**Kick-off: six-axis industrial robot arm**

Operators of small-parts lines want one arm that loads presses, test rigs and packing stations. They run their machines themselves and pay for the repairs. A fitter with hand tools must therefore be able to change any motor without taking a joint apart. A run past the end of travel should cost a replaceable part, not a link. We plan 500 arms a year.

The arm must reach 1,400 mm from the base axis to the wrist centre. It carries 12 kg, tool included, with the centre of mass 100 mm ahead of the tool face and 50 mm off its axis. The base turns at least 200° either way. The three main joints need at least 150°/s each and the three wrist joints 250°/s. Positions must repeat within ±0.1 mm. If the power fails, the arm holds its load in any pose, and each joint can then be released without the controller.

The arm stands on a level table, on four M12 bolts on a 160 mm square. The tool face is ISO 9409-1-31.5-4-M5. Arms stand close together: nothing on the base may lie more than 300 mm behind its axis, and the arm may be no more than 300 mm wide. It must weigh less than 70 kg, the limit of the users' hoists.

A separate controller supplies 200 V, 2.5 kVA in all. Its cables come up through the table into the underside of the base. Fifteen low-voltage wires, an Ethernet line, a force-sensor line and two 6 mm air tubes run from the back of the base to the forearm, with nothing hanging outside the arm.

The halls are dry and reach 40 °C. Protection is IP20.

We are machine builders. Our toolmakers can look after simple two-part tools with one side action at most, and one small team of fitters assembles every arm.

---

**The stretched arm sets the drives**

The worst pose is the arm straight out and level. I divide the reach into 100 mm from the base axis to the shoulder, a 650 mm upper arm and a 650 mm forearm that lies 30 mm above the elbow: 100 + 650 + √(650² + 30²) = 1,401 mm. The tool face is 80 mm beyond the wrist centre, so the load hangs 1.48 m from the shoulder: 12 × 9.81 × 1.48 = 174 N m. The links, estimated at 16, 5.4, 7.2 and 1.9 kg and centred about 0.3, 0.66, 1.0 and 1.33 m out, add some 177 N m. J2 must hold about 350 N m.

A 750 W motor gives 2.39 N m at 3,000 rpm. Through 216:1 at 70 % efficiency that is 360 N m. That is 3 % over a sum with estimated masses, too little to rely on, though the pose is rare in a cycle and friction helps a joint that stands still. If the weighed links use it up, J2 needs a stronger motor. J3 needs about 136 N m and has 160. For J4 and J5 the load's lever is √(180² + 50²) = 187 mm, which makes 22 N m against 34 and 28. J6 needs 12 × 9.81 × 0.05 = 5.9 N m and has 11. J1 carries no weight, only inertia: about 50 kg m² stretched, which its 738 N m peak brings to 200°/s in a quarter of a second.

Repeatability picks the reducers. One arcminute of play in a planetary box at the shoulder would move the wrist 1,300 × 0.00029 = 0.4 mm. I use strain-wave sets, which have practically no play and give 50 to 120:1 in one stage. They are less stiff and dislike shocks, so the stops matter later.

**Motors beside the joints, cables through them**

The cables arrive from below and the base turns more than a full circle. An outside loop is ruled out, so the harness rises on the J1 axis through a hollow reducer with a 44 mm bore. A motor on that axis would block it. J1's 1,000 W motor therefore stands in a box behind the column and drives by belt.

J2 and J3 get belts for another reason. A coaxial shoulder motor, 134 mm long on a cheek face 99 mm from the centre, would end 233 mm out, and I have 150. With the motor parallel to the joint, the cover ends 134 mm out. The belts also take 1.8:1 at J1 and J2 and 1.5:1 at J3, so those reducers see 3,300 to 4,000 rpm while the motors run at about 6,000.

Each of these two joints is a fork. The reducer is bolted to the left cheek; the right one has a hollow trunnion with a ball bearing, and the harness passes through it. A one-sided joint would leave all the tilt to the reducer and the harness no clear way. The two bores of each fork are finished in line from one side.

The harness is clipped on both sides of J1 to J4, with its twist spread over a free length. At J1 I estimate 690 mm for 240°, about 350° a metre against the 360 that torsion-rated cable bears. That is a thin margin: if a twist test doesn't prove it, J1's range must shrink toward 200°, which makes 290° a metre.

**A wrist only 80 mm long**

A wrist motor is 108 mm long with its brake and encoder, so none fits between the wrist centre and the tool face. Both motors lie across the forearm, 178.5 and 130.5 mm behind the wrist. The left belt drives the J5 reducer. The right one drives a mitre pair inside the wrist, which turns the J6 reducer. The gears sit ahead of the 50:1, which divides their backlash by 50. The price is that J5's motion also turns J6, and the controller has to correct it.

The forearm turns in its own 70 × 100 × 13 crossed-roller bearing. I estimate 305 N m of tilt at J3's peak torque against the 370 it bears.

**Links, covers and small pieces**

The links are closed boxes with pockets for drives and harness. Milling from solid can't reach inside, and a weldment would need the same machining after it had warped. A metal die would need more moving cores than our toolmakers can look after. I choose sand castings in A356 with walls of about 5 mm, 1.2° of draft and 2.5 mm of stock on machined faces. The upper arm's waist is roughly a tube of 54 mm mean radius. At J2's 800 N m peak it sees 800,000 / (π × 54² × 5) = 17 MPa, against about 60 in fatigue for sand-cast A356-T6, so strength doesn't govern there.

I split the upper arm 115 mm above the shoulder. The root is bolted to its reducer on the bench and slid between the cheeks, and the beam stays a shorter casting. Four M8 screws at 22 N m clamp with 55 kN. On a face 132 mm deep they resist 55 × 132 / 6 = 1,210 N m before it starts to open. In a crash J2's stop averages 45 × 24 × 11 × 0.1 = 1,190 N m, so whether the face opens then must be worked out.

Side covers are moulded in ABS. One cover fits both sides of the shoulder, and another both sides of the wrist. The wrist cover's socket hole is drilled, which saves a side action; the cast connector mount on the forearm uses the one it is allowed. Motor plates, stop plates and lids are laser-cut, and hubs, sleeves and trunnions are turned. Motors, reducers, belts, pulleys, bearings and brakes are bought.

A fan and a heat sink cool the J1 motor in its box. An aluminium block leads heat from the J2 motor into its mounting plate.

**Hits and repairs**

At J2 and J3, a steel plate on the moving link meets a urethane block one degree past the range. At J2 the peak torque presses 800 / 0.1 = 8,000 N on 24 × 11 mm of contact, or 30 MPa; the material should bear 40. A full-speed crash brings 164 of the 178 J that the block can take, and 51 of 55 at J3; should the tests fail, the blocks must grow. J5 has one urethane pad for both ends.

Each motor sits on a plate or bracket with slots for belt tension and comes out as a unit once the covers beside it are off; at J1 the hatch, the rear plate, two cable clips, the brake and its bridge come off first. The other brakes leave with their motors, so the arm must be propped before. A prop can slip, so before release J2 and J3 must each get a locking pin from fork to hub, for 350 and 136 N m. Pin holes and notches give J1 to J5 a zero position for resetting the encoders; J6 has the dowel hole in the tool face.

Assembly goes upward: J1 reducer and arm 1 onto the base, arm 2 root, beam, elbow with the J4 drive, forearm, wrist. Harness, boards and all covers but the small corner ones come last. Whether one team can build two a day, for 500 a year, has to be worked out.

**The account**

- Reach: met, 1,401 mm.
- Payload: J3 to J6 are covered by the figures above. J2, at about 350 of 360 N m, is to be tested.
- Speed: the gearing gives 167°/s or more in the main joints and 300°/s or more in the wrist. Full speed with full load is to be tested. The motors' ratings add up to 2.6 kW, so they can't all work at their rating on 2.5 kVA; the controller must limit their sum.
- Base turn: ±240° without a stop. That J1's swinging block leaves at least ±200° is to be checked.
- Repeatability: to be tested.
- Holding without power: every joint has a brake. Ordered for the motor's rated torque, J2's holds 2.39 × 216 = 516 N m against 350, and J3's to J6's hold 229, 57, 48 and 24 against 136, 22, 22 and 5.9. Met by calculation.
- Release: wired, but the hand unit isn't in the model yet. With its own 24 V it plugs into the rear panel and opens each brake; the arm must be propped first, or it falls.
- Space: met, 265.5 mm behind the axis over the fan cover and 268 mm across the shoulder covers.
- Mass: met, 63 kg.
- Mounting, tool face and user lines: met, with M12 on 160 mm, M5 on 31.5 mm and all lines inside the arm.
- IP20: met; the ventilation slots are at most 5 mm wide, and the test finger is 12.
- 40 °C halls: to be tested.
- Motor changes: met once J2 and J3 have their locking pins. Belts are harder at J1 and J4, because the harness runs through their loops and must be unplugged and drawn back. The base's floor cover can only be unscrewed from below, with the arm off its table.
- Overtravel: missed in part, and the changes named here must be made before release. The model doesn't have them yet: it still lacks the stops at J1 and J4, the further reach of J3's stop plate, J5's lower speed limit and also the locking pins at J2 and J3. J1, J4 and J6 have no stop; J1 has only a rib prepared for an optional one. J1 must get it on every arm, as a swinging block, because a fixed one can't allow 400°, and faced with urethane, because the stretched arm brings ½ × 50 × 3.49² = 305 J at 200°/s; J4 needs a fixed one, at the cost of a range under ±180°, and J6, which no cable passes, none. At J3's rear end, with the forearm rolled 45°, I expect the castings to touch in a full-speed crash. The stop plate must reach further round at that end, by an angle to be worked out, which J3 loses in range. At J5, I expect a full-speed crash with the full load to bring the wrist casting near its yield. Its driver must hold it to 300 instead of 360°/s, which leaves (300 / 360)² = 69 % of the energy. The J2, J3 and J5 stops are to be crash-tested, as their margins are thin, and the new ones at J1 and J4 with them.

Two weak spots remain in production. Some edges on the base and on the upper arm's beam are out of the chamfer mill's reach and need fettling by hand, and I expect small voids in the thickest places of the larger castings, where the moulds need feeders or chills.

design.py (build123d, millimetres) builds the pieces and their assembly, and ends with product, the parts list, where each made piece names the folder of its shop programs. Its other words: bodies: what moves as one, the first standing still; joins: how the copies of a body hold; joints: a tree, each at 0 in the pose drawn; couples: gears, screws, belts and cables; cables: drawn only; order: each copy with the way it comes from, and how far; show: about six seconds of the product at work; stands: false if it is held, hung or bolted down; mounted: what a wall, door or bench holds; yearly: how many are made in a year; spec: the ratings, loads, sizes and flows of such a product; drives: what moves each axis; tools: tool points with their payload. Part 1 of 5:

FILE: design.py
"""Six-axis industrial robot arm: 1400 mm reach, 12 kg payload, cables through the underside of the base.

Each link is drawn about its own joint, with arm 2 upright and the forearm level: x forward, y to the left, z up.
Belts and reducers lie on the left, the harness on the right.
"""

import cmath
import functools
import math
from bisect import bisect
from collections import defaultdict, namedtuple
from contextlib import contextmanager
from itertools import accumulate, combinations

from build123d import *


# ---- Axes
SHOULDER_X, SHOULDER_Z = 100, 472
UPPER_ARM, ELBOW_RISE, FOREARM, WRIST = 650, 30, 650, 80
POSE = {"J1": -2, "J2": 54, "J3": -54, "J4": 0, "J5": 0, "J6": 0}
RANGE = {"J1": (-240, 240), "J2": (-135, 55), "J3": (-61, 202), "J4": (-200, 200), "J5": (-135, 135), "J6": (-360, 360)}
FRONT, REAR, LEFT, RIGHT, UP, DOWN = (Vector(v) for v in ((1, 0, 0), (-1, 0, 0), (0, 1, 0), (0, -1, 0), (0, 0, 1), (0, 0, -1)))

# ---- Castings, mouldings and threads
DRAFT, STOCK, WALL, PRINT = 1.2, 2.5, 5, 25  # draft from the parting at y = 0, machining stock, wall, core print
BLEND = 5
COVER_WALL, COVER_DRAFT, COVER_SEAT = 2.5, 3, 3.5
COVER_ROOT = COVER_WALL / 2  # the radius in the inside corners of a cover
LEAD_IN, PILOT, SPIGOT, BORING = 0.5, 2, 3, 0.6  # the last is what roughing leaves on the diameter of a line-bored seat
PILOT_PLAY, LARGE_PLAY, BOND, PRESS = 0.04, 0.12, 0.025, 0.03  # on the diameter: small and large spigots, bonded rings, pressed dowels
DOWEL_TRAVEL = 0.5  # either way, in the slot of a dowel that only clocks its piece
PITCH = {3: 0.5, 4: 0.7, 5: 0.8, 6: 1, 8: 1.25, 10: 1.5, 12: 1.75}
CLEAR = {3: 3.4, 4: 4.5, 5: 5.5, 6: 6.6, 8: 9, 10: 11}
COUNTERSINK = 2.24  # times the thread, for ISO 10642
CLINCH = {3: (4.2, 6.3, 1.5), 4: (5.4, 7.9, 2)}  # self-clinching nuts: hole, body, height

# ---- Base
FOOT, FOOT_HIGH, FOOT_CORNER, ANCHOR_PITCH, ANCHOR_HOLE = 200, 19, 10, 160, 13
ANCHOR_SEAT = (16, 15)  # radius, height
ANCHOR_LONG = 35  # the M12 bolts, whose threads go into the user's table
ANCHORS = [(x * ANCHOR_PITCH / 2, y * ANCHOR_PITCH / 2) for x in (-1, 1) for y in (-1, 1)]
COLUMN_R, COLUMN_FOOT_R, COLUMN_TOP, COLUMN_KNEE = 92, 88, 253, 142
BOX_REAR, BOX_FRONT, BOX_HALF, BOX_TOP, BOX_STEP = -218.5, -103, 90, 238, -112
BOX_HOLES, COLUMN_HOLE_Z = [(-121, 156), (-150, 156)], 243
NECK_HALF, NECK_TOP = 67, 95
LUG_Z, LUG_PITCH, LUG_HIGH, LUG_FACE = 153, 70, 24, 96
SHELF_TOP, SHELF_UNDER, SHELF_HOLE, SHELF_FACE, WELL_R = 188, 176, 100, 134, 87
FLOOR_TOP, FLOOR_RECESS, FLOOR_X, FLOOR_HALF = 20, 8, (-209, -102), 72  # the base cover under the box
FLOOR_WAIST, FLOOR_R, FLOOR_LAND = 56, 80, 11  # it narrows between the rear anchors and is round under the column
LEDGE_TOP, LEDGE_HALF = 139, 48
FLOOR_SCREWS = [(x, way * y) for x, y in ((-200, 67), (-125, 67), (-52, 52), (52, 52)) for way in (-1, 1)]
FLOOR_VENT_X, FLOOR_VENTS, FLOOR_VENT = -150, 10, (52, 4)  # outlet of the cooling air, over the gap under the box
HATCH_X, HATCH_LONG, HATCH_WIDE = -166, 104, 178
HATCH_SCREWS = [(x, y) for x in (-206, -126) for y in (-80, 80)]
PANEL_Z, PANEL_HIGH, PANEL_WIDE, SHEET = 123, 226, 176, 2
PANEL_SCREWS = [(y, z) for y in (-81, 81) for z in (22, 89, 157, 222)]

# ---- Arm 1
SKIRT_Z, SKIRT_FLOOR, SKIRT_RING = 256, 266, 277
LEAN, PEANUT = 35, (76, 75, 140, 125, 125)  # upper and lower lobe, their distance, radii of the front and rear waist
SHOULDER_SEAM, SHOULDER_COVER = 111, 23
SHOULDER_LEFT, SHOULDER_RIGHT = 88, -83.5  # inner faces of the cheeks
SHOULDER_LEFT_FLOOR, SHOULDER_RIGHT_FLOOR = 99, -90.5
PEANUT_SCREWS = [(u, v, 0 if u > 0 else 180) for u in (-68, 68) for v in (1, -141)]  # across, along, and the way in which the well opens
HUMP_PLAN, HUMP_Z = [(-30, 68), (-80, 66), (-97, 34), (-98, 0)], 281
HUMP_HOLE = (HUMP_PLAN[-1][0], 0, 308)
ROOF_AT, ROOF_SLOPE = (-59, 0, 394), 41
SADDLE = [(-40, 465), (31, 405), (50, 390), (72, 375), (88, 344), (100, 338)]  # its lips clear arm 2 over the whole stroke of the buffers
SADDLE_R = 95
ROOF_PLAN, ROOF_HIGH = [(-48, 32), (-27, 62), (42, 62)], 13
ROOF_SCREWS = [(u, v, math.copysign(90, v)) for u in (-19, 33) for v in (-54, 54)]

# ---- Arm 2
BARREL_R, BARREL_LEFT, BARREL_RIGHT = 90.5, 72, -80
SPLICE, SPLICE_FOOT, SPLICE_X, SPLICE_Y, SPLICE_DEEP = 115, 10, -2, -4, 132
SPLICE_BOLT, SPLICE_NOTCH, SPLICE_DOWEL = (51.5, 60), (41, 52), 58
SPLICE_COVER = (134, 50, (22, 13), (7, 3.5))  # start, length, and width and height at both ends
# height, rear, front, middle across, half width, half width of the rear and of the front flat
BEAM_ROWS = [(119, -67.5, 63.5, -4, 75, 56, 56), (155, -68, 57, -3, 71, 48, 47), (210, -68, 46, -1, 62, 26, 23), (264, -68, 41, 0, 58, 13, 12),
             (320, -71, 40.5, 0, 63, 24, 25), (376, -79, 41, 0, 76, 48, 53), (432, -84, 41, 0, 84, 62, 68), (490, -85, 41, 0, 86, 70, 72),
             (535, -85, 41, 0, 86, 70, 72)]
CROTCH, CROTCH_R = [(-98, 420), (47, 420), (31, 528), (-77, 528)], 36
CROTCH_DISHES = [((41, 0, 443), 107, 140), ((-53, 0, 519), 25, 100)]  # room for the rolling forearm at both ends of J3: a place on the floor, slope, radius
CRANK, OVAL = 8, (59.5, 61.5, 158, 450, 1100)
ELBOW_SEAM, ELBOW_COVER = 100, 18
ELBOW_LEFT, ELBOW_RIGHT = 71, -65
ELBOW_LEFT_FLOOR, ELBOW_RIGHT_FLOOR = 79, -73
OVAL_SCREWS = [(-52, 0, 180), (52, 0, 0), (-53.5, -144, 180), (53.5, -144, 0)]

# ---- Arm 3: rows are x, half width, bottom, top, fullness
ELBOW_ROWS = [(-77, 51.5, -63, 82, 4.5), (-40, 54, -63, 92, 4.5), (0, 54, -60, 93, 4.5), (35, 54, -40, 92, 4.5), (65, 54, -26, 89.5, 4.5), (102, 54, -24, 84, 4.5)]
ELBOW_REAR, ELBOW_NOSE, ELBOW_TOP = -72, 93, 88
ELBOW_ROOF = 8
DRUM_R, DRUM_LEFT, DRUM_RIGHT = 72, 69, -61.5
TAIL_ROWS = [(0, 52, -63, 83.5, 4.5), (10, 50.5, -62, 75.5, 4.5), (20, 46, -56, 62, 4.2), (27, 40, -46, 50, 4), (32, 33, -36, 39, 3.8)]
TAIL_SCREWS = [(way * y, z, 0 if way > 0 else 180) for way in (-1, 1) for y, z in ((41, -42), (38, 58))]
LAMP_AT, LID_X, LID_LONG, LID_WIDE = (-10, -22), 32, 58, 44
CROWN_SCREWS, CROWN_SEAT = [(x, LAMP_AT[1]) for x in (-25, -35, -45)], 89.5  # they blank the accessory holes behind the lamp

# ---- Arm 4
ROLL_FLANGE, ROLL_FOOT, ROLL_SIDE, ROLL_CORNER = (98, 106), 6, 105, 25
FOREARM_ROWS = [(101, 53, -53, 53, 4.5), (150, 52, -52, 52, 3.6), (210, 50, -50, 50, 2.7), (280, 46, -46, 46, 2.1), (330, 45, -45, 45, 2),
                (370, 46, -48, 48, 2.3), (415, 48, -56, 56, 3.4), (450, 48, -59, 59, 4), (500, 47, -56, 56, 4), (558, 46, -54, 54, 4)]
ROLL_BOLT, ROLL_NOTCH, ROLL_DOWEL = 40.5, 33, 47.5
ROLL_COVER = (118, 140, (17.5, 17.5), (4.5, 4.5))  # start, length, and width and height at both ends
FOREARM_ROOM = [(98, 42, -42, 42, 2), (210, 42, -42, 42, 2), (330, 40.5, -40.5, 40.5, 2), (370, 41, -43, 43, 2.3), (410, 41, -49, 49, 3.2),
                (445, 38, -51, 44, 6), (558, 38, -46, 44, 6)]
WRIST_SEAM, WRIST_GAP, WRIST_LEFT, WRIST_FLOOR, WRIST_CROTCH = 49.5, 38, 39, 43, 565
WRIST_R, WRIST_REAR, WRIST_REAR_HALF, WRIST_CORNER = 47.5, 436, 53, 12
WRIST_SCREWS = [(FOREARM + 42, 0, 0), *((x, way * z, way * 90) for x, z in ((FOREARM, 42), (562, 44), (453, 46.5)) for way in (-1, 1))]
WRIST_COVER, WRIST_COVER_R, BULGE, BULGE_FRONT = 14, 4.5, 33, 542
PAD_X, PAD_TOP, PAD_PITCH = 228, 51, 20
HOOD_Z, HOOD_X, HOOD_HALF, HOOD_FACE, HOOD_PLATE = 50, (436, 528), 37, 478, 4
HOOD_SCREWS, AIR_PORTS = [(x, y) for x in (443, 484) for y in (-32, 32)], [(513, -28), (513, 28)]
HOOD_ROWS = [(438, 13, -6, 6, 2.2), (448, 21, -15, 15, 2.3), (462, 26, -21.5, 21.5, 2.4), (HOOD_FACE + 1, 27, -24, 24, 2.4)]
HOOD_WALL, HOOD_SOCKET_Z = 3.5, 12.5  # a DA-15 hood, 16 thick, clears the plate
BELLY_Z, BELLY_X, BELLY_HALF, BELLY_CORNER, BELLY_OPENING = -52, (386, 470), 29, 8, (394, 456, 24)  # the lid under the forearm
BELLY_SCREWS = [(x, y) for x in (390, 466) for y in (-22, 22)]
AIR_BOSS = 5  # under the plate

# ---- Arm 5
KNUCKLE_R, KNUCKLE_LEFT, KNUCKLE_RIGHT, KNUCKLE_FRONT, NOSE_R, NOSE_END = 45, 36.5, -34.5, 44, 34, 79
KNUCKLE_SCREWS, KNUCKLE_SPOT, KNUCKLE_PAD = [(0, -41), (0, 41)], 46, (12, 48)  # the pads above and below the nose: half width, top
BEVEL_GREASE = (1 - KNUCKLE_R, -10, 0)  # in line with the mesh of the mitre gears

# ---- Drives: a reducer stands on its seat with its output upward, and a motor's shaft points upward from its flange
# The reducers are gear sets of catalogue sizes, which their maker delivers in housings to the robot's drawing.
# The bare sets are 53 long at J1 (hat type) and J2 (cup type), 28.5 at J4 (hat type), and 27, 14 and 12.5 at J3, J5 and J6 (flat type).
# They lie between the unit's cover and its cap; J4's reaches into both with its flange and its circular spline.
Bolts = namedtuple("Bolts", "circle count thread")
Reducer = namedtuple("Reducer", "kind size ratio rated outer high pilot output spigot length cover cap shaft bore mount bolts inlet grams")
Motor = namedtuple("Motor", "watts frame flange stator brake encoder pilot bolts shaft shoulder reach keys grams")
Stage = namedtuple("Stage", "pitch width teeth driver driven")
REDUCERS = {
    "J1": Reducer("hat", 40, 100, 345, 170, 38, 100, 140, 0, 68, 9, 6, 58, 44, Bolts(158, 12, 6), Bolts(122, 16, 6), Bolts(51, 6, 3), 6700),
    "J2": Reducer("cup", 40, 120, 382, 170, 30, 100, 140, 76, 82, 11, 18, 40, 0, Bolts(126, 12, 6), Bolts(96, 16, 6), Bolts(30, 4, 4), 5900),
    "J3": Reducer("flat", 40, 120, 205, 135, 23, 84, 112, 48, 40, 7, 6, 40, 0, Bolts(98, 12, 5), Bolts(64, 16, 5), Bolts(30, 4, 4), 2900),
    "J4": Reducer("hat", 20, 80, 34, 90, 10, 62, 70, 0, 35, 5, 7, 45, 26, Bolts(82, 16, 3), Bolts(56, 8, 4), Bolts(38.5, 4, 3), 720),
    "J5": Reducer("flat", 20, 100, 28, 72, 16, 46, 58, 22, 22, 3.5, 4.5, 28, 0, Bolts(64, 8, 3), Bolts(37, 14, 3), Bolts(21, 4, 3), 520),
    "J6": Reducer("flat", 17, 50, 11, 62, 24, 24, 44, 0, 27, 3.5, 11, 10, 0, Bolts(56, 6, 3), Bolts(38, 8, 3), None, 480),
}
J1_BOSS = (96, 8)  # on the output, for the bearing and the lip seal of the hollow input shaft
BLIND = {"J1": 15, "J2": 13, "J4": 6.5, "J6": 7}  # depth of the output threads that end short of the grease; those of J3 and J5 go through and take sealed screws
# Arm 5 and the tool flange are centred on their outputs; a dowel that is pressed into each clocks it in a radial slot
J5_DOWEL, J6_DOWEL, DOWEL_PROUD, DOWEL_SLOT = -REDUCERS["J5"].bolts.circle / 2, -15, 3, 3.5
J5_SCREW_ARC = (36, 20)  # first angle and step of the screws on either side, which leave the mitre gear of J6 its way in
SMALL_MOTOR = Motor(150, 40, 5, 62, 28, (30, 18), 30, Bolts(46, 4, 4), 8, 6.5, 25, (), 780)
MOTORS = {
    "J1": Motor(1000, 80, 7, 105, 0, (60, 24), 70, Bolts(90, 4, 5), 19, 8.5, 70, (23, 58.5), 2900),
    "J2": Motor(750, 80, 7, 76, 34, (60, 24), 70, Bolts(90, 4, 5), 19, 5, 30, (18.5,), 2900),
    "J3": Motor(400, 60, 6, 72, 31, (46, 22), 50, Bolts(70, 4, 4), 14, 8, 30, (18.5,), 1600),
    "J4": SMALL_MOTOR._replace(stator=58, brake=0, shoulder=3, reach=46, grams=560),
    "J5": SMALL_MOTOR,
    "J6": SMALL_MOTOR,
}
STAGES = {"J1": Stage(5, 15, 119, 40, 72), "J2": Stage(5, 14, 101, 30, 54), "J3": Stage(3, 10, 167, 44, 66),
          "J4": Stage(3, 6, 76, 32, 48), "J5": Stage(3, 6, 159, 40, 40), "J6": Stage(3, 6, 113, 26, 26)}
BELT_AT = {"J1": 157, "J2": 113, "J3": 94, "J4": 42, "J5": 54.5, "J6": -54.5}  # middle of each belt, along its shafts
MOTOR_PLATE = {"J1": 5, "J2": 5, "J3": 4, "J4": 4, "J5": 4, "J6": 4}
# screws that clamp a motor plate: thread, and places toward the driven pulley and across
CLAMPS = {"J1": (5, [(x, y) for x in (-22, 22) for y in (-56, 56)]), "J2": (5, [(32, -52), (32, 52), (-52, 0)]),
          "J3": (4, [(40, -32), (40, 32), (-37, 0)]), "J5": (4, [(0, -33), (0, 33)]), "J6": (4, [(0, -33), (0, 33)])}
MOTOR_PLAN = {"J1": [(42, 41), (31, 46), (31, 64), (-31, 64), (-42, 41)], "J2": [(44.5, 50), (38.5, 58.5), (-20, 58.5), (-43.5, 41), (-59.5, 9)],
              "J3": [(48.5, 39), (-19, 39), (-31.5, 31), (-44, 7)], "J5": [(22.5, 25), (8, 39.5), (-8, 39.5), (-22.5, 25)]}
PLUG, ENCODER_BASE = 7, 3  # how far a motor's plugs stand out, and the plate under its encoder
TENSION = 3  # travel in the plates' slots
J4_SEAT, J4_WALL, J4_MOTOR_X, J4_MOTOR_Y, J4_CLAMPS = 66, 9, 6, -3, [(-42, -10), (-42, -26)]
J4_WEB, J4_PLUG_ROOM = (20.5, 27.5, 31.5), (-66, -21)  # from the motor's axis: inside of the web, the same at the plugs, outside
J4_FOOT, J4_FOOT_THICK, J4_TENSION, J4_NOTCH = 43.5, 6, 4, (-9, 26.5)
J4_RETAINERS, SPACER_FLANGE, SPACER_SPIGOT, SLEEVE_PILOT, PULLEY_LAND = Bolts(36.5, 3, 3), 3, 30, (28, 4), 1
# The forearm turns in a crossed roller bearing of its own, which bears 370 N m of tilt; J3's peak torque puts 305 N m on it.
ROLL_SEAT, ROLL_SHOULDER, ROLL_RING = 80, 75, 78
# Its rings come up to 0.1 under width. The outer one stands proud of its seat, so that the retainer bears on it and not on the nose.
# The stack on the split inner one is gauged, and its shim (DIN 988, 0.1 to 0.3) is picked to stand 0.02 to 0.07 over.
OUTER_NIP, INNER_NIP, ROLL_SHIM = 0.15, 0.04, (70, 90, 0.2)
RETAINER_SIDE, RETAINER_CORNER, RETAINER_BORE, RETAINER_THICK = 106, 26, 92, 4
RETAINER_SCREWS = [tuple(Vector(55.5, 0).rotate(Axis.Z, corner + aside))[:2] for corner in range(45, 360, 90) for aside in (-12, 12)]
J6_SEAT, SNOUT = 44, 22
# trunnions: bearing bore, outside and width, spigot, flange, free bore, screws
Trunnion = namedtuple("Trunnion", "bore outer wide spigot flange free bolts")
TRUNNIONS = {"J2": Trunnion(90, 115, 13, 98, 121, 80, Bolts(110, 6, 4)), "J3": Trunnion(65, 85, 10, 70, 90, 57, Bolts(81, 6, 4))}
TRUNNION_REACH = {"J2": BARREL_RIGHT - SHOULDER_RIGHT_FLOOR, "J3": DRUM_RIGHT - ELBOW_RIGHT_FLOOR}
TRUNNION_FLANGE, WAVE_WASHER, WAVE_SHEET, WAVE_FREE, WAVES = 4, 2, 0.6, 3.5, {"J2": 6, "J3": 4}
CARRIER_BORE, CARRIER_FLANGE, CARRIER_SEAT, CARRIER_BOLTS = 44, 58, -29, Bolts(51, 4, 3)
CAP_BORE, CAP_FLANGE, CAP_THICK, CAP_BOLTS = 60, 74.5, 3.5, Bolts(67.5, 6, 3)
# Bores of the clips. Each is closed on its bundle, which presses into the rubber lining; left and right hold the cables that pass the J1 belt.
CLIPS, CLIP_SQUEEZE = {"base": 21, "J1": 21, "J2": 19, "J3": 19, "elbow": 17, "forearm": 15, "left": 14, "right": 7}, 0.6
CLIP_BAND, CLIP_WIDE, CLIP_EAR, CLIP_SPACER = 2, 12, 9, {"J2": 5, "J3": 15}
CLIP_RISE, CLIP_REACH = ({name: bore / 2 + more for name, bore in CLIPS.items()} for more in (CLIP_BAND, CLIP_EAR))
CLIP_AT = {"J2": (CLIP_REACH["J2"], -72), "J3": (8.5, -108)}  # screws of the clips, across and along the right cheeks
SIDE_CLIPS = {"left": (8, 57), "right": (8, -57)}  # the same on the J1 motor plate
# A bracket carries the clip where the harness leaves J1, and another where it leaves J3: its tongue reaches in through an opening of the link.
TONGUE, TONGUE_TIP, TONGUE_WIDE, TONGUE_SHEET, TONGUE_SCREWS = 48, 6, 22, 3, [(17, -5), (17, 5)]
J1_EXIT, ELBOW_RAMP = (284, 30), (24, -29)  # height and slope at which the harness leaves J1's axis; its slope in arm 3, and y of the clip there
STAY_X, STAY_THICK = 401, 10  # the rib in the forearm that carries its clip, over the service opening
TERMINALS = {4: (8, 1.6, 18, 4.2), 5: (8.5, 1.7, 20, 4.8)}  # ring terminals: width and thickness of the palm, length, tube
BOARD, BOARD_SPACER, BOARD_HOLES = (32, 50, 1.6), 3, [(x, y) for x in (-12, 12) for y in (-21, 21)]
ROOF_BOARD, TAIL_BOARD = 12, 51
J2_WEB, J3_WEB, J5_WEB = 22, 8, 5.5  # walls that the output bolts clamp
# HTD 5M and 3M: the belt's land inside its pitch line and its back outside it; depth, bottom radius and mouth of a pulley's groove
Tooth = namedtuple("Tooth", "land back deep radius mouth")
TEETH, TOOTH_PLAY = {5: Tooth(0.57, 1.17, 2.16, 1.48, 3.25), 3: Tooth(0.38, 0.85, 1.28, 0.88, 2)}, 0.04
FLAT, EDGE, SLIP, RUNNING = 0.5, 0.3, 0.02, 0.06  # depth of a shaft's flats, lead-in of turned edges, and two fits on the diameter
RIM, PULLEY_FLANGE = 1, 1  # how far a pulley's teeth stand beyond its belt, and the flange outside them
KEYS, KEY_LONG, KEY_PLAY = {14: (5, 3), 17: (5, 3), 19: (6, 3.5)}, 20, 0.3  # DIN 6885 A by shaft: side, and depth in the shaft
STUB, STUB_FLANGE, STUB_SHOULDER, STUB_KEY, STUB_LONG = 17, 5, 15, 26.5, 38  # the input hubs of J2 and J3
INLET_SPIGOT = {"J2": STUB, "J3": STUB, "J4": SPACER_SPIGOT, "J5": 10}
SLEEVES = {"J1": (42, 38, 122, 62, Bolts(54, 4, 3)), "J4": (25, 23, 75, 42, Bolts(36, 4, 3))}  # outside, bore, length, flange, screws
SLEEVE_FLANGE, SLEEVE_FLARE, CORD, GROOVE = 2, 3, 1.5, (2, 1.15)
MOUTH_LONG, MOUTH_SOCKET, MOUTH_WALL, MOUTH_FLARE = 9, 4, 4.5, 4  # the bell mouth on a sleeve's free end
SEALED = ("J1", "J2", "J3", "J4")  # reducers with O-rings
GREASED = {"J1": 37, "J2": -46, "J3": -37}  # their grease inlets, which lie clear of sleeve and pulleys
BEARINGS = {"688": (8, 16, 5), "6705": (25, 32, 4), "6805": (25, 37, 7), "6813": TRUNNIONS["J3"][:3], "6818": TRUNNIONS["J2"][:3], "7013": (70, 100, 13)}
MITRE_TEETH, MITRE_MODULE, MITRE_FACE, MITRE_BACK, MITRE_HUB, MITRE_BORE, MITRE_SCREW, SHIM = 20, 1, 5, 20, 16, 8, 16, 0.5
MITRE_GAP = [(1.2, 1.48), (0.5, 1.06), (0, 0.83), (-0.6, 0.63), (-1.25, 0.55)]  # half a tooth space at the heel: height, half width
CARRIER_THICK, CARRIER_END, FLOAT = 4, -44, 0.3
BRAKES, BRAKE_FLANGE = {"J1": (70, 22, Bolts(58, 4, 4)), "J4": (37, 21, SMALL_MOTOR.bolts)}, 6  # diameter, length, screws
BRIDGE, BRIDGE_CHANNEL, BRIDGE_SEAT, BRIDGE_SINK = (50, 100, 37), (78, 26), 35, 7  # carries J1's brake over the motor's pulley
BRIDGE_SCREWS, BRIDGE_DOWELS = [(x, y) for x in (-16, 16) for y in (-44.5, 44.5)], [(0, -44.5), (0, 44.5)]
HEAT_BLOCK, HEAT_SCREWS, PAD = (40, 13, 60), [(-12, 0), (12, 0)], 1
SINK_PAD, BLOCK_PAD = (48, 80, 5), (40, 60, 1.2)  # the first is thick enough to follow the J1 motor when its belt is tensioned
HEAT_Y = -MOTORS["J2"].frame / 2 - PAD - HEAT_BLOCK[1] / 2
BASE_CLIP, BRACKET_WIDE, BRACKET_SCREWS = Vector(10, 0, 56), 24, [(15, 0), (28, 0)]
BRACKET_TIP = CLIP_REACH["base"]
BATTERY_AT, CELL_AT, CELL, POWER_AT, SIGNAL_AT = (-160, -44), (-150, 30), (14.5, 50), (-66, 22), (-66, -22)
CELL_Z, EARTH_NUT = BOX_TOP - CLIP_BAND - CELL[0] / 2, 4.7
BATTERY_PLUGS = 14  # either side of the middle of the battery board

# ---- Small outer parts
# The controller stops the arm. A degree beyond its limits, a stop plate meets a buffer on a cast lug of the left cheek, which holds the drive's peak torque.
Stop = namedtuple("Stop", "radii arc seat thick thread screws")
# The front screw of J2's plate is set back until its head and washer clear the cheek over the whole stroke of the buffer
STOPS = {"J2": Stop((88, 112), (50, 132), BARREL_LEFT, 12, 10, (68, 120)), "J3": Stop((73, 89), (-13, 48), 55.5, 8, 6, (-7, 41))}
# The buffers are cast urethane, 75 Shore D, which bears 40 MPa at a quarter's squeeze and 45 MPa on average down to half its height.
# Peak torque puts 30 MPa on them at J2 and 34 at J3; they can take 178 and 55 J, against the 164 and 51 J that the loaded arm brings at full speed.
# size along the radius, across and along the plate's way; middle as radius and y; the screw's thread; length and thickness of its ear, outside the plate's way
Buffer = namedtuple("Buffer", "size radius y thread ear")
BUFFERS = {"J2": Buffer((24, 12, 30), 100, 79, 4, (10, 4)), "J3": Buffer((17, 9, 19), 81.5, 60, 3, (8, 3))}
OVERRUN, STOP_CORNER, STOP_LUG = 1, 3, 8
# Just beyond J5's limits, the side of the nose meets a flank of the stop pad, a block of cast urethane, 90 Shore A, in the crotch of the wrist
BUMPER, BUMPER_FLANK = (48, 24, 16), 6
BUMPER_EARS, BUMPER_SCREWS = (12, 54, 4), [(0, way * 22) for way in (-1, 1)]  # the ears' width, span and thickness
# Each joint's zero, for setting the encoders: a pin through the right cheek at J2, J3 and J5, a key across two notches at J1 and J4
ZERO_PIN, ZERO_AT, WRIST_ZERO_PIN, WRIST_ZERO_AT, ZERO_NOTCH = 5, {"J2": (-20, -66), "J3": (-20, -47)}, 3, -40, 3
CORNER_SCREW = (7, 6.5)
LID_SCREWS = [(x, y) for x in (-24, 24) for y in (-16, 16)]
# screwed sockets: width and height of the body, its length before and behind the panel, pitch of the screws
Socket = namedtuple("Socket", "wide high proud deep pitch")
MAIN_SOCKET, USER_SOCKET, NET_SOCKET = Socket(54, 28, 5, 26, 64), Socket(27.5, 10.7, 7, 9, 33.3), Socket(26, 28, 6, 14, 34)
# The user sockets are DA-15 to IEC 60807-3, mounted from the front: flange, mating shell, panel cut-out, slope of the ends, pitch of contacts and rows.
DSUB_FLANGE, DSUB_SHELL, DSUB_CUTOUT, DSUB_SLOPE, DSUB_PITCH = (39.1, 12.5), (24.7, 7.9), (28.8, 11.4), 10, (2.74, 2.84)
USER_PLUG, JACK_POST = (18, 5, 7.5), (4.75, 4.8, 2.85)  # behind each D-sub, small enough for the J4 sleeve; flats, height and bore for 4-40 UNC
RELEASE_AT = (25, 200)  # for the brake release unit
USER_AT, SENSOR_AT, NET_AT, EARTH_AT, EXHAUST_AT, AIR_AT = (46, 216), (55, 187), (-30, 174), (-58, 212), (-58, 190), [(60, 160), (25, 160)]
ROUND_SOCKET, ROUND_STEM, PANEL_NUT, COVER_SOCKET_AT = 12, 9, 3, (-20, 22.2)  # M12 x 1
LAMP_STEM, LAMP_HIGH, AIR_ELBOW = 10, 11, (10, 17)
VENT_AT, VENT_SLOTS, VENT_PITCH = (-12, 211), 7, 7
FAN_Z, FAN_SIDE, FAN_DEEP, FAN_PITCH, FAN_BORE, FAN_HUB = 91, 92, 25, 82.5, 88, 37
FAN_SCREWS, FAN_LEAD_AT = [(x * FAN_PITCH / 2, y * FAN_PITCH / 2) for x in (-1, 1) for y in (-1, 1)], (-50, FAN_Z)
GROMMET = (3.2, 5.5, 7.4)  # bore, groove, flanges
GUARD_WIDE, GUARD_HIGH, GUARD_DEEP, GUARD_SHEET, GUARD_FOOT, GUARD_RELIEF = 112, 113, 45, 2, 14, 4
GRILLE_RADII, GRILLE_SLOT, GRILLE_SPOKE = (15, 22, 29, 36, 43), 5, 6
GUARD_SCREWS = [(x, y) for x in (-65, 65) for y in (-40, 40)]
SINK_HIGH, SINK_BASE, SINK_GAPS, SINK_PITCH = 19, 4, 9, 8.2
TOOL_FACE, TOOL_COLLAR, HEAD_SINK = 62, 49, 3.5
TOOL_CIRCLE, TOOL_RECESS, TOOL_DOWEL = 31.5, 20, 5  # ISO 9409-1-31.5-4-M5


# ---- Shapes that many pieces use
def side(y=0):
    """The plane of a side view at y: x to the right, z up."""
    return Plane.XZ.offset(-y)


def slab(x0, x1, y0, y1, z0, z1):
    return Solid.make_box(abs(x1 - x0), abs(y1 - y0), abs(z1 - z0), Plane((min(x0, x1), min(y0, y1), min(z0, z1))))


def rod(at, way, d, length):
    return Solid.make_cylinder(d / 2, length, Plane(at, z_dir=way))


def peg(at, way, d, length, taper=2):
    """A round boss that narrows along its way."""
    return Solid.make_cone(d / 2, d / 2 - length * math.tan(math.radians(taper)), length, Plane(at, z_dir=way))


def turned(profile, at=(0, 0, 0), way=UP):
    """A body of revolution from (radius, height) corners."""
    with BuildPart() as body:
        with BuildSketch(Plane.XZ):
            add(outline(profile))
        revolve(axis=Axis.Z)
    return Plane(at, z_dir=way) * body.part


def outline(corners, radius=0):
    """A polygon with rounded corners."""
    area = sum(a[0] * b[1] - a[1] * b[0] for a, b in zip(corners, [*corners[1:], corners[0]]))
    face = Face(Wire.make_polygon(corners if area > 0 else corners[::-1]))
    return face.fillet_2d(radius, face.vertices()) if radius else face


def oblong(x0, x1, y0, y1, radius=0):
    return outline([(x0, y0), (x1, y0), (x1, y1), (x0, y1)], radius)


def stadium(between, wide):
    with BuildSketch() as slot:
        SlotCenterToCenter(between, wide)
    return slot.face()


def both_sides(half):
    """The corners of a shape that is symmetric about its first axis."""
    return [*half, *((a, -b) for a, b in half[::-1] if b)]


def prism(plane, face, start, end, taper=0):
    with BuildPart() as body:
        extrude(plane.offset(start) * face, amount=end - start, taper=taper)
    return body.part


def across(face, half, taper=DRAFT, start=0):
    """A side view drawn out to left and right, with draft from the parting."""
    right = prism(side(), face, start, half, taper)
    return right + right.mirror(Plane.XZ)


def ring(centre, way, circle, count, first=0):
    """Places on a bolt circle; angles count from x, or from y on a circle about x."""
    plane = Plane(centre, x_dir=LEFT if abs(way.X) > 0.9 else FRONT, z_dir=way)
    turns = [math.radians(first + 360 * k / count) for k in range(count)]
    return [plane.from_local_coords((circle / 2 * math.cos(t), circle / 2 * math.sin(t), 0)) for t in turns]


def lobes(sizes, grow=0):
    """Two round lobes, one at the origin and one below it, joined by hollow waists."""
    top, low, length, *waists = sizes
    upper, lower, edges, ends = Vector(0, 0), Vector(0, -length), [], []
    for way, waist in zip((1, -1), waists):
        down = ((top + waist) ** 2 - (low + waist) ** 2 + length ** 2) / (2 * length)
        centre = Vector(way * math.sqrt((top + waist) ** 2 - down ** 2), -down)
        a, b = (centre + (c - centre).normalized() * (waist - grow) for c in (upper, lower))
        edges.append(Edge.make_three_point_arc(b, centre + ((a + b) / 2 - centre).normalized() * (waist - grow), a))
        ends.append((a, b))
    edges.insert(1, Edge.make_three_point_arc(ends[0][0], (0, top + grow), ends[1][0]))
    edges.append(Edge.make_three_point_arc(ends[1][1], (0, -length - low - grow), ends[0][1]))
    face = Face(Wire(edges))
    return face if face.normal_at().Z > 0 else -face


def keyhole(radius, corners):
    """A circle about the origin, drawn out along its tangents to corners that are listed anticlockwise."""
    ends = []
    for corner, way in ((Vector(corners[-1]), 1), (Vector(corners[0]), -1)):
        ends.append(corner.normalized().rotate(Axis.Z, way * math.degrees(math.acos(radius / corner.length))) * radius)
    back = -(Vector(corners[0]) + Vector(corners[-1])).normalized() * radius
    return Face(Wire([*Wire.make_polygon([ends[1], *corners, ends[0]], close=False).edges(), Edge.make_three_point_arc(ends[0], back, ends[1])]))


def even(rows, count):
    """Rows at even steps, on curves that pass through the given ones and never overshoot them."""
    steps = [b[0] - a[0] for a, b in zip(rows, rows[1:])]
    rates = [[(v - u) / h for u, v in zip(a, b)] for a, b, h in zip(rows, rows[1:], steps)]
    slopes = [rates[0], *([2 * p * q / (p + q) if p * q > 0 else 0 for p, q in zip(a, b)] for a, b in zip(rates, rates[1:])), rates[-1]]
    out = []
    for i in range(count):
        x = rows[0][0] + i * sum(steps) / (count - 1)
        k = min(bisect([r[0] for r in rows], x), len(steps)) - 1
        t, h = (x - rows[k][0]) / steps[k], steps[k]
        out.append([(1 + 2 * t) * (1 - t) ** 2 * a + t * (1 - t) ** 2 * h * p + t * t * (3 - 2 * t) * b + t * t * (t - 1) * h * q
                    for a, b, p, q in zip(rows[k], rows[k + 1], slopes[k], slopes[k + 1])])
    return out


def full_section(x, half, z0, z1, fullness):
    """An outline across x between an ellipse (fullness 2) and a square; top and bottom fall away from the parting."""
    middle, high, lean, edges = (z0 + z1) / 2, (z1 - z0) / 2, half * math.tan(math.radians(1.5 * DRAFT)), []
    turns = [k * math.pi / 400 for k in range(401)]
    out = [math.sin(t) ** (2 / fullness) if 0 < k < 400 else 0 for k, t in enumerate(turns)]
    for way in (1, -1):
        fine = [Vector(x, way * half * r, middle + (high - lean * r) * math.copysign(abs(math.cos(t)) ** (2 / fullness), math.cos(t))) for t, r in zip(turns, out)]
        run = [0, *accumulate((b - a).length for a, b in zip(fine, fine[1:]))]
        spots = [(bisect(run, s := run[-1] * k / 12) - 1, s) for k in range(1, 12)]
        points = [fine[0], *(fine[i] + (fine[i + 1] - fine[i]) * ((s - run[i]) / (run[i + 1] - run[i])) for i, s in spots), fine[-1]]
        ends = [Vector(0, end * way * half, -lean).normalized() * (run[-1] / 12) for end in (1, -1)]
        edges.append(Edge.make_spline(points, ends, parameters=list(range(13)), scale=False))
    return Wire(edges)


def flowing(rows, wall=0, count=14):
    """A smooth body along x through its rows, or with a wall the room inside it."""
    return Solid.make_loft([full_section(x, half - wall, z0 + wall, z1 - wall, n) for x, half, z0, z1, n in even(rows, count)])


def leaning(centre, lean, u, y, v):
    """A place on a cheek: u across it and v along it from its joint."""
    return Vector(centre) + Vector(u, y, v).rotate(Axis.Y, lean)


SHOULDER, ELBOW, WRIST_CENTRE = Vector(SHOULDER_X, 0, SHOULDER_Z), Vector(0, 0, UPPER_ARM), Vector(FOREARM, 0, 0)
FORK = {"J2": SHOULDER, "J3": ELBOW}
on_peanut, on_oval = functools.partial(leaning, SHOULDER, LEAN), functools.partial(leaning, ELBOW, CRANK)
PEANUT_VIEW, OVAL_VIEW = Pos(SHOULDER_X, SHOULDER_Z) * Rot(0, 0, -LEAN), Pos(0, UPPER_ARM) * Rot(0, 0, -CRANK)
ROOF = Plane(ROOF_AT, x_dir=FRONT.rotate(Axis.Y, -ROOF_SLOPE), z_dir=UP.rotate(Axis.Y, -ROOF_SLOPE))


# ---- Where reducers and motors sit
def centres(stage):
    """The distance between the two shafts of a belt."""
    free = stage.pitch * (stage.teeth - (stage.driver + stage.driven) / 2)
    step = stage.pitch * (stage.driven - stage.driver) / (2 * math.pi)
    return round((free + math.sqrt(free ** 2 - 8 * step ** 2)) / 4, 2)


def bolts(plane, pattern, z=0):
    """The places of a bolt circle, half a pitch off the plane's x axis."""
    turns = [2 * math.pi * (k + 0.5) / pattern.count for k in range(pattern.count)]
    return on(plane, [(pattern.circle / 2 * math.cos(t), pattern.circle / 2 * math.sin(t)) for t in turns], z)


def on(plane, spots, z=0):
    return [plane.from_local_coords((x, y, z)) for x, y, *_ in spots]


CENTRES = {joint: centres(stage) for joint, stage in STAGES.items()}
PEANUT_WAY, OVAL_WAY = UP.rotate(Axis.Y, LEAN), UP.rotate(Axis.Y, CRANK)
J4_DROP = math.sqrt(CENTRES["J4"] ** 2 - J4_MOTOR_Y ** 2)
# each reducer's seat, seen from the link that holds its housing and from the link on its output
SEAT = {"J1": Plane((0, 0, SKIRT_Z), FRONT, DOWN), "J2": Plane(SHOULDER + LEFT * SHOULDER_LEFT, PEANUT_WAY, RIGHT),
        "J3": Plane(ELBOW + LEFT * ELBOW_LEFT, OVAL_WAY, RIGHT), "J4": Plane((J4_SEAT, 0, ELBOW_RISE), UP, FRONT),
        "J5": Plane(WRIST_CENTRE + LEFT * WRIST_LEFT, FRONT, RIGHT), "J6": Plane((J6_SEAT, 0, 0), LEFT, FRONT)}
OUTPUT = {"J1": SEAT["J1"], "J2": side(SHOULDER_LEFT), "J3": side(ELBOW_LEFT), "J4": Plane((J4_SEAT, 0, 0), UP, FRONT),
          "J5": side(WRIST_LEFT), "J6": Plane((J6_SEAT, 0, 0), UP + LEFT, FRONT)}
# each motor's flange, with x toward the driven pulley
MOTOR_SEAT = {"J1": Plane((-CENTRES["J1"], 0, LEDGE_TOP), FRONT, UP),
              "J2": Plane(on_peanut(0, SHOULDER_LEFT_FLOOR, -CENTRES["J2"]), PEANUT_WAY, LEFT),  # under the lower lobe of the cover
              "J3": Plane(on_oval(0, ELBOW_LEFT_FLOOR, -CENTRES["J3"]), OVAL_WAY, LEFT),
              "J4": Plane((J4_MOTOR_X, J4_MOTOR_Y, ELBOW_RISE - J4_DROP), UP, FRONT),
              "J5": Plane((FOREARM - CENTRES["J5"], WRIST_FLOOR, 0), FRONT, LEFT),
              "J6": Plane((FOREARM - CENTRES["J6"], -WRIST_FLOOR, 0), FRONT, RIGHT)}
TRUNNION_SEAT = {"J2": Plane(SHOULDER + LEFT * SHOULDER_RIGHT_FLOOR, PEANUT_WAY, LEFT), "J3": Plane(ELBOW + LEFT * ELBOW_RIGHT_FLOOR, OVAL_WAY, LEFT)}
CAP_SEAT = Plane(WRIST_CENTRE + RIGHT * WRIST_FLOOR, FRONT, RIGHT)
SPLICE_FACE = Plane((SPLICE_X, SPLICE_Y, SPLICE))
BOARD_SEAT = [Plane(ROOF.from_local_coords((ROOF_BOARD, 0, 0)), ROOF.x_dir, ROOF.z_dir), Plane((ELBOW_REAR, 0, TAIL_BOARD), UP, REAR)]
STAY_SEAT = Plane((STAY_X, CLIP_REACH["forearm"], CLIP_RISE["forearm"]), LEFT, DOWN)
BELLY_SEAT = Plane((0, 0, BELLY_Z), FRONT, DOWN)
BUMPER_SEAT = Plane((WRIST_CROTCH, 0, 0), UP, FRONT)
# the earth screw of each arm, on a bare machined face, with x along its wire
EARTH = {"arm 1": Plane(on_peanut(-38, SHOULDER_RIGHT_FLOOR, -70), -PEANUT_WAY, RIGHT), "arm 2": Plane(on_oval(34, ELBOW_RIGHT_FLOOR, -128), OVAL_WAY.cross(LEFT), RIGHT),
         "arm 3": Plane((ELBOW_REAR, 35, 6), RIGHT, REAR), "arm 4": Plane((553, WRIST_FLOOR, -32), REAR, LEFT)}
QUARTERS = [(1, 1), (-1, 1), (-1, -1), (1, -1)]


def clip_seat(name, at, out, normal):
    """Where the screw of a clip stands, whose loop lies about a place."""
    return Plane(Vector(at) + out * CLIP_REACH[name] - normal * CLIP_RISE[name], out, normal)


J1_WAY, ELBOW_WAY = RIGHT.rotate(Axis.X, -J1_EXIT[1]), LEFT.rotate(Axis.X, ELBOW_RAMP[0])
J1_CLIP = UP * J1_EXIT[0] + J1_WAY * ((SHOULDER_RIGHT_FLOOR + TONGUE - CLIP_REACH["J1"] * J1_WAY.Z) / J1_WAY.Y)
ELBOW_BEND = Vector(ELBOW_REAR + TONGUE + CLIP_REACH["elbow"], 0, ELBOW_RISE)
ELBOW_CLIP = ELBOW_BEND + ELBOW_WAY * (ELBOW_RAMP[1] / ELBOW_WAY.Y)
CLIP_SEAT = {"base": clip_seat("base", BASE_CLIP, DOWN, LEFT), "J1": clip_seat("J1", J1_CLIP, J1_WAY.cross(FRONT), FRONT),
             "elbow": clip_seat("elbow", ELBOW_CLIP, REAR, FRONT.cross(ELBOW_WAY)),
             **{name: Plane(MOTOR_SEAT["J1"].from_local_coords((x, y, MOTOR_PLATE["J1"])), RIGHT * y, UP) for name, (x, y) in SIDE_CLIPS.items()}}
TONGUE_SEAT = {"J1": Plane(CLIP_SEAT["J1"].origin + RIGHT * TONGUE + REAR * TONGUE_SHEET, REAR, RIGHT),
               "elbow": Plane(CLIP_SEAT["elbow"].origin + REAR * TONGUE, CLIP_SEAT["elbow"].z_dir, REAR)}


# ---- Machined features. A cut is made from its way; its spots lie on the floor that it leaves, or at the mouths of its holes.
Cut = namedtuple("Cut", "name kind way spots size depth")


def patch(way, level, a0, a1, b0, b1):
    """The corners of a rectangle square to an axis; a and b are the other two axes, in the order x, y, z."""
    axis = [abs(v) > 0.9 for v in way].index(True)
    return [Vector(*(a, b)[:axis], level, *(a, b)[axis:]) for a, b in ((a0, b0), (a1, b0), (a1, b1), (a0, b1))]


def cut_bodies(cut):
    """What a cut takes away."""
    r, deep = cut.size / 2, cut.depth
    if cut.kind in ("face", "pocket"):  # size: the cutter, which rounds the corners
        plane = Plane(cut.spots[0], z_dir=cut.way)
        return [prism(plane, outline([tuple(plane.to_local_coords(p))[:2] for p in cut.spots], r), 0, deep)]
    if cut.kind == "slot":
        a, b = map(Vector, cut.spots)
        return [prism(Plane((a + b) / 2, b - a, cut.way), stadium((b - a).length, cut.size), 0, deep)]
    if cut.kind == "countersink":  # size: the screw
        hole, head = CLEAR[cut.size] / 2, COUNTERSINK * r
        profile = [(0, 2), (head, 2), (head, 0), (hole, hole - head), (hole, -deep), (0, -deep)]
    elif cut.kind == "tap":
        core, end = round(cut.size - PITCH[cut.size] + 0.01, 1) / 2, deep + 2 * PITCH[cut.size]
        profile = [(0, 2), (r, 2), (r, -deep), (core, -deep), (core, -end), (0, -end - 0.36 * core)]
    else:
        profile = {"drill": [(0, 2), (r, 2), (r, -deep), (0, -deep - 0.36 * r)],
                   "ream": [(0, 2), (r, 2), (r, -deep), (r - 0.1, -deep), (r - 0.1, -deep - 0.5), (0, -deep - 0.5 - 0.36 * (r - 0.1))],
                   **dict.fromkeys(("recess", "line bore", "inner face"), [(0, 0), (r, 0), (r, deep), (0, deep)]),
                   "back face": [(0, 0), (r, 0), (r, -deep), (0, -deep)],
                   "seat": [(0, 0), (r, 0), (r, deep - LEAD_IN), (r + LEAD_IN + 0.1, deep + 0.1), (0, deep + 0.1)]}[cut.kind]
    body = turned(profile)
    return [Plane(p, z_dir=cut.way) * body for p in cut.spots]


def machined(blank, cuts, cores=()):
    with BuildPart() as piece:
        add(blank)
        for core in cores:
            add(core, mode=Mode.SUBTRACT)
        for cut in cuts:
            add(cut_bodies(cut), mode=Mode.SUBTRACT)
    return piece.part


def threads(cuts):
    return [{"male": False, "d": c.size, "pitch": PITCH[c.size], "from": Vector(p), "to": Vector(p) - c.way * c.depth} for c in cuts if c.kind == "tap" for p in c.spots]


def earth_cuts(link, wall):
    seat = EARTH[link]
    return [Cut("seat of the earth terminal", "pocket", seat.z_dir, on(seat, [(-6, -6), (28, -6), (28, 6), (-6, 6)]), 8, 4),
            Cut("earth screw", "tap", seat.z_dir, [seat.origin], 4, wall + 2)]


def dowel_cuts(face, reach, d, deep):
    """The seats of two dowels on a face's x axis: a reamed hole locates the piece, and a slot in line with it clocks it."""
    end = d / 2 + DOWEL_TRAVEL
    return [Cut("dowel hole", "ream", face.z_dir, on(face, [(-reach, 0)]), d, deep),
            Cut("dowel slot", "pocket", face.z_dir, on(face, [(reach + x * end, y * d / 2) for x, y in QUARTERS], -deep), d / 2 + 1, deep)]


def stop_screws(joint):
    stop = STOPS[joint]
    return [tuple(Vector(sum(stop.radii) / 2, 0).rotate(Axis.Z, angle))[:2] for angle in stop.screws]


def buffer_seats(joint):
    """Where the two buffers of J2 or J3 stand in the fork, with x outward and z toward the stop plate."""
    pad, seats = BUFFERS[joint], []
    for end, limit, way in zip(STOPS[joint].arc, RANGE[joint], (-1, 1)):
        out = FRONT.rotate(Axis.Y, -end - limit - way * OVERRUN)
        back = out.rotate(Axis.Y, 90 * way)
        seats.append(Plane(FORK[joint] + out * pad.radius - back * pad.size[2] + LEFT * pad.y, out, back))
    return seats


def buffer_screw(joint):
    pad = BUFFERS[joint]
    return [((pad.size[0] + pad.ear[0]) / 2, 0)]


def buffer_plan(joint, grow=0):
    """What a buffer covers of its seat, with its ear."""
    (long, wide, _), ear = BUFFERS[joint].size, BUFFERS[joint].ear[0]
    return oblong(-long / 2 - grow, long / 2 + ear + grow, -wide / 2 - grow, wide / 2 + grow)

def stop_lug(joint):
    """The solid lug between the two buffers, from their inner side into the cheek."""
    pad, (first, second), centre = BUFFERS[joint], buffer_seats(joint), FORK[joint]
    end = pad.size[0] / 2 + pad.ear[0] + 1
    land = [(-pad.size[0] / 2, 0, 0), (end, 0, 0), (end, 0, -STOP_LUG), *[(-4, 0, -STOP_LUG)] * (joint == "J2")]  # J2's is hollowed for the motor
    with BuildSketch() as view:
        add(outline([(p.X, p.Z) for p in (*map(first.from_local_coords, land), *map(second.from_local_coords, land[::-1]))]))
        with Locations((centre.X, centre.Z)):
            Circle(math.hypot(pad.radius - pad.size[0] / 2, pad.size[2]) + 0.1, mode=Mode.SUBTRACT)
    return prism(side(pad.y), view.face(), -pad.size[1], pad.size[1] / 2)


def buffer_cuts(joint):
    pad = BUFFERS[joint]
    return [Cut("buffer screws", "tap", seat.z_dir, on(seat, buffer_screw(joint)), pad.thread, 3 * pad.thread - 2) for seat in buffer_seats(joint)]


def round_print(at, way, d, length):
    """A round core that ends in a print."""
    return turned([(0, 0), (d / 2, 0), (d / 2, length + PRINT), (1, length + PRINT + d / 8), (0, length + PRINT + d / 8)], at, way)


def cheek_pocket(view, floor, seam, screws, boss):
    """The core of the pocket under a side cover, less the bosses of the cover's screws."""
    way = LEFT if floor > 0 else RIGHT
    room = prism(side(), view, abs(floor), seam + PRINT, DRAFT)
    room = room.mirror(Plane.XZ) if floor > 0 else room
    return room - [peg((p.X, floor - way.Y, p.Z), way, boss, 60, -DRAFT) for p in screws]


# ---- The outer forms of the castings, with their machining stock
@functools.cache
def base_form():
    low, top, rear = -2 * STOCK, COLUMN_TOP + 2 * STOCK, BOX_REAR - 2 * STOCK
    with BuildPart() as form:
        add(turned([(0, low), (COLUMN_FOOT_R, low), (COLUMN_R, COLUMN_KNEE), (COLUMN_R, top), (0, top)]))
        neck = [(NECK_HALF, low - 30), (NECK_HALF, NECK_TOP), (BOX_HALF, COLUMN_KNEE), (BOX_HALF, top + 30)]  # hollowed for the rear anchor bolts
        add(prism(Plane.YZ, outline([*neck, *((-y, z) for y, z in neck[::-1])], 4 * BLEND), BOX_FRONT - 5, 0))
        add(prism(Plane.XY, outline(both_sides([(rear, BOX_HALF), (BOX_FRONT, BOX_HALF), (BOX_FRONT + 8, NECK_HALF - 5)])), low, top))
        view = [(rear, low), (FOOT, low), (FOOT, top), (BOX_STEP, top), (BOX_STEP, BOX_TOP + 2 * STOCK), (rear, BOX_TOP + 2 * STOCK)]
        add(across(outline(view), FOOT / 2), mode=Mode.INTERSECT)
        body, foot = form.part, across(oblong(-FOOT / 2 - 1, FOOT / 2 + 1, low, FOOT_HIGH + 2), FOOT / 2 - 1)
        add(foot.fillet(FOOT_CORNER, [e for e in foot.edges() if abs(e.center().Y) > FOOT / 2 - 2 and e.length < FOOT / 2]))
        fillet([e for e in form.edges(Select.NEW) if e.center().Z > FOOT_HIGH - 1 and e.center().X > -COLUMN_R], 3)
        for turn in range(45, 360, 90):  # seats of the anchor bolts, open toward the corners
            seat = Plane(Vector(ANCHOR_PITCH / math.sqrt(2), 0, 0).rotate(Axis.Z, turn), FRONT.rotate(Axis.Z, turn), UP)
            scallop = prism(seat, keyhole(ANCHOR_SEAT[0], [(30, -55), (30, 55)]), 0, FOOT_HIGH + 2 + BLEND)
            add(scallop - [across(oblong(-FOOT, FOOT, low, ANCHOR_SEAT[1] + 1 + STOCK), FOOT), body], mode=Mode.SUBTRACT)
        add(across(oblong(-FOOT / 4, FOOT / 4, low, FOOT_HIGH + 2), FOOT / 2 + STOCK))  # datum pads
        add(across(oblong(0, FOOT / 2 + STOCK + 0.5, low, FOOT_HIGH + 2), FOOT / 4))
        for way in (LEFT, RIGHT):  # lugs for the transport bracket
            lug = oblong(-(LUG_PITCH + LUG_HIGH) / 2 - 3, (LUG_PITCH + LUG_HIGH) / 2 + 3, -LUG_HIGH / 2 - 3, LUG_HIGH / 2 + 3, LUG_HIGH / 2 + 2)
            add(prism(Plane((0, 0, LUG_Z), x_dir=FRONT, z_dir=way), lug, 72, LUG_FACE + STOCK, 7))
        add(prism(side(), oblong(-14, 22, 172, 210, 3), 86, LUG_FACE - 1, 5))  # pad for the type plate
    return form.part


def shoulder_hump(wall=0):
    """The round skirt of arm 1 and the box behind it, under the sloping roof."""
    with BuildPart() as hump:
        add(rod((0, 0, SKIRT_Z - 2 * STOCK), UP, 2 * (COLUMN_R - wall), 200))
        add(prism(Plane.XY, outline(both_sides([(x + wall, y and y - wall) for x, y in HUMP_PLAN]), 22 - wall), HUMP_Z - 5, 440)
            & across(oblong(-120, 0, HUMP_Z + wall, 450), COLUMN_R))
        low, high = (ROOF.from_local_coords((u, 0, 2 * STOCK - 3.2 * wall)) for u in (-70, 46))
        view = [(low.X, SKIRT_Z - 2 * STOCK), (COLUMN_R + 3, SKIRT_Z - 2 * STOCK), (COLUMN_R + 3, 339), (40, 345), (10, high.Z), (high.X, high.Z), (low.X, low.Z)]
        add(across(outline(view), COLUMN_R + 1), mode=Mode.INTERSECT)
    return hump.part


def shoulder_gap(wall=0):
    """The room between the cheeks, in which arm 2 swings."""
    with BuildSketch() as view:
        add(outline([*((x - 0.7 * wall, z - 0.8 * wall) for x, z in SADDLE), (215, SADDLE[-1][1] - wall), (215, 585), (SADDLE[0][0] - wall, 585)]))
        with Locations((SHOULDER_X, SHOULDER_Z)):
            Circle(SADDLE_R + wall)
    return view.sketch.face()


@functools.cache
def arm_1_form():
    with BuildPart() as form:
        add(across(PEANUT_VIEW * lobes(PEANUT, 2.9), SHOULDER_SEAM + STOCK))
        add(shoulder_hump())
        fillet(form.edges(Select.NEW), BLEND)
        add(across(Pos(SHOULDER_X, SHOULDER_Z) * Face(Wire.make_circle(86)), SHOULDER_LEFT + 6))
        for way in (LEFT, RIGHT):  # the cheeks flare toward the barrel of arm 2
            add(peg(SHOULDER + way * (SHOULDER_LEFT + 6), way, 2 * (86 - (SHOULDER_LEFT + 6) * math.tan(math.radians(DRAFT))), 14, 28))
        add(turned([(0, 285), (13, 285), (13, 322), (8, 330), (0, 334)], (COLUMN_R - 4, 0, 0)))  # rib over the lug for J1's optional stop
        add(across(outline([(80, SKIRT_Z - 2 * STOCK), (105, SKIRT_Z - 2 * STOCK), (105, 288), (98, 298), (80, 298)]), 14))
    return form.part


def drum(view, left, right):
    """A side view drawn out between two faces with their stock; their edges are rounded, but for the one at the flat end."""
    with BuildPart() as body:
        add([prism(side(), view, 0, STOCK - right, DRAFT), prism(side(), view, 0, left + STOCK, DRAFT).mirror(Plane.XZ)])
        end = view.edges().filter_by(GeomType.LINE).sort_by_distance(view.edges().filter_by(GeomType.CIRCLE)[0] @ 0.5)[-1]
        fillet([edge for face in body.faces().filter_by(Axis.Y) for edge in face.edges().sort_by_distance(end @ 0.5)[1:]], 3 * STOCK)
    return body.part


def barrel_view(wall=0):
    top = SPLICE + 2 * STOCK - 4 * wall
    return keyhole(BARREL_R - wall, [(SPLICE_X + SPLICE_DEEP / 2 - wall / 3, top), (SPLICE_X - SPLICE_DEEP / 2 + wall / 3, top)])


@functools.cache
def arm_2_root_form():
    return drum(barrel_view(), BARREL_LEFT, BARREL_RIGHT)


def beam_section(z, rear, front, middle, half, rear_flat, front_flat):
    """Flat in front and behind, with round flanks."""
    slope, edges = math.tan(math.radians(1.3 * DRAFT)), []
    for way in (1, -1):
        a, b = (front - slope * front_flat, middle + way * front_flat, z), (rear + slope * rear_flat, middle + way * rear_flat, z)
        flank = Edge.make_three_point_arc(a, ((rear + front) / 2, middle + way * half, z), b)
        edges += [Edge.make_line((front, 0, z), a), Edge.make_spline([flank @ (k / 8) for k in range(9)], parameters=list(range(9))), Edge.make_line(b, (rear, 0, z))]
    return Wire(edges)


def beam_body(wall=0):
    rows = [(z, rear + wall, front - wall, y, half - wall, a * (1 - wall / half), b * (1 - wall / half)) for z, rear, front, y, half, a, b in even(BEAM_ROWS, 16)]
    crotch = outline([(x - math.copysign(wall, x), z - wall) for x, z in CROTCH])
    crotch = crotch.fillet_2d(CROTCH_R - wall, crotch.vertices().sort_by(Axis.Y)[-2:])
    above = oblong(-150, 150, CROTCH[0][1] + 5, 600) - crotch
    with BuildPart() as body:
        add(Solid.make_loft([beam_section(*row) for row in rows]))
        add(prism(side(), above, -120, 120), mode=Mode.SUBTRACT)
        for at, slope, radius in CROTCH_DISHES:
            way = FRONT.rotate(Axis.Y, -slope)
            out = way.rotate(Axis.Y, math.copysign(90, at[0]))
            add(rod(Vector(at) + out * radius - way * 100, way, 2 * (radius + wall), 220), mode=Mode.SUBTRACT)
    return body.part


@functools.cache
def arm_2_beam_form():
    with BuildPart() as form:
        add(beam_body())
        foot = oblong(SPLICE_X - SPLICE_DEEP / 2 - 0.6, SPLICE_X + SPLICE_DEEP / 2 + 0.6, SPLICE - 2 * STOCK, SPLICE + SPLICE_FOOT + 2.5)
        add(across(foot, -BARREL_RIGHT) - slab(-200, 200, BARREL_LEFT, 200, 0, 200))
        add(across(OVAL_VIEW * lobes(OVAL, 4.6), ELBOW_SEAM + STOCK, 7, -ELBOW_RIGHT))
        add(stop_lug("J3"))
    return form.part


@functools.cache
def arm_3_form():
    with BuildPart() as form:
        add(flowing(ELBOW_ROWS))
        add(across(Face(Wire.make_circle(DRUM_R)), DRUM_LEFT + STOCK) - slab(-99, 99, DRUM_RIGHT - STOCK, -99, -99, 99))
        fillet(form.edges(Select.NEW), BLEND)
        add([peg(at, LEFT, 15, STOPS["J3"].seat + 2 - at.Y) for at in on(side(38), stop_screws("J3"))])  # bosses of the stop plate
        add(across(oblong(ELBOW_REAR - 1.6 * STOCK, ELBOW_NOSE + 1.6 * STOCK, -99, 99), 70), mode=Mode.INTERSECT)
    return form.part


def wrist_view(grow=0):
    """The side view of the wrist housing and its covers."""
    rear, half = WRIST_REAR - FOREARM - grow, WRIST_REAR_HALF + grow
    corner = WRIST_CORNER + 0.6 * grow
    return Pos(FOREARM, 0) * keyhole(WRIST_R + grow, both_sides([(rear + corner, half), (rear, half - corner)]))


@functools.cache
def arm_4_form():
    with BuildPart() as form:
        add(flowing(FOREARM_ROWS, count=20))
        add(across(oblong(ROLL_FLANGE[1] - 1.6 * STOCK, 600, -99, 99), 70), mode=Mode.INTERSECT)
        add(across(wrist_view(1.3), WRIST_SEAM + STOCK))
        fillet(form.edges(Select.NEW), BLEND / 2)
        add(across(oblong(PAD_X - 18, PAD_X + 18, -PAD_TOP - STOCK, PAD_TOP + STOCK), 9, 5))  # accessory pads
        add(across(outline([(BELLY_X[0] - 24, -38), (BELLY_X[0] - 1, BELLY_Z - STOCK), (BELLY_X[1], BELLY_Z - STOCK), (BELLY_X[1], -38)]), BELLY_HALF))  # land of the lid
    return form.part


@functools.cache
def arm_5_form():
    with BuildPart() as form:
        add(drum(keyhole(KNUCKLE_R, [(KNUCKLE_FRONT, -43), (KNUCKLE_FRONT, 43)]), KNUCKLE_LEFT, KNUCKLE_RIGHT))
        add(turned([(0, 0), (NOSE_R, 0), (NOSE_R, NOSE_END + STOCK), (0, NOSE_END + 2 * STOCK)], way=FRONT))
        fillet(form.edges(Select.NEW), 2)
        add(across(outline(both_sides([(8, KNUCKLE_R - 3), (KNUCKLE_SPOT + STOCK, KNUCKLE_PAD[1])])), KNUCKLE_PAD[0], 5))
    return form.part


# ---- Moulded and cast covers: each is its outside less its room, with the rim on z = 0
def off_the_rim(edges):
    return [edge for edge in edges if (edge @ 0.5).Z > 0.01]


def blended(room, boss):
    """The room less a boss that is rounded into the cover's skin."""
    rest = room - boss
    return rest.fillet(COVER_ROOT, off_the_rim(new_edges(room, boss, combined=rest)))


def round_floored(pit, radius):
    return pit.fillet(radius, pit.faces().sort_by(Axis.Z)[0].edges())


def with_wells(outside, room, screws, thread, wall=1.5, moulded=True):
    """Sinks a well for each screw head into the outside, open toward the rim, and walls it off from the room. In a moulding its floor is rounded up to the head."""
    for x, y, way in screws:
        plane = Plane((x, y, 0), x_dir=FRONT.rotate(Axis.Z, way), z_dir=UP)
        well, boss = (keyhole(r, [(18, -r - 1), (18, r + 1)]) for r in (thread + 0.4, thread + 0.4 + wall))
        well, boss = prism(plane, well, COVER_SEAT, 40, -1.5), prism(plane, boss, -1, 40, -1.5)
        outside -= [round_floored(well, thread / 5) if moulded else well, peg((x, y, -1), UP, CLEAR[thread], COVER_SEAT + 2, -1)]
        room = blended(room, boss) if moulded else room - boss
    return outside, room


def pillow(sizes, high, edge, wall):
    body = prism(Plane.XY, lobes(sizes, -wall), 0, high - wall, COVER_DRAFT)
    return body.fillet(edge - wall, body.faces().sort_by(Axis.Z)[-1].edges())
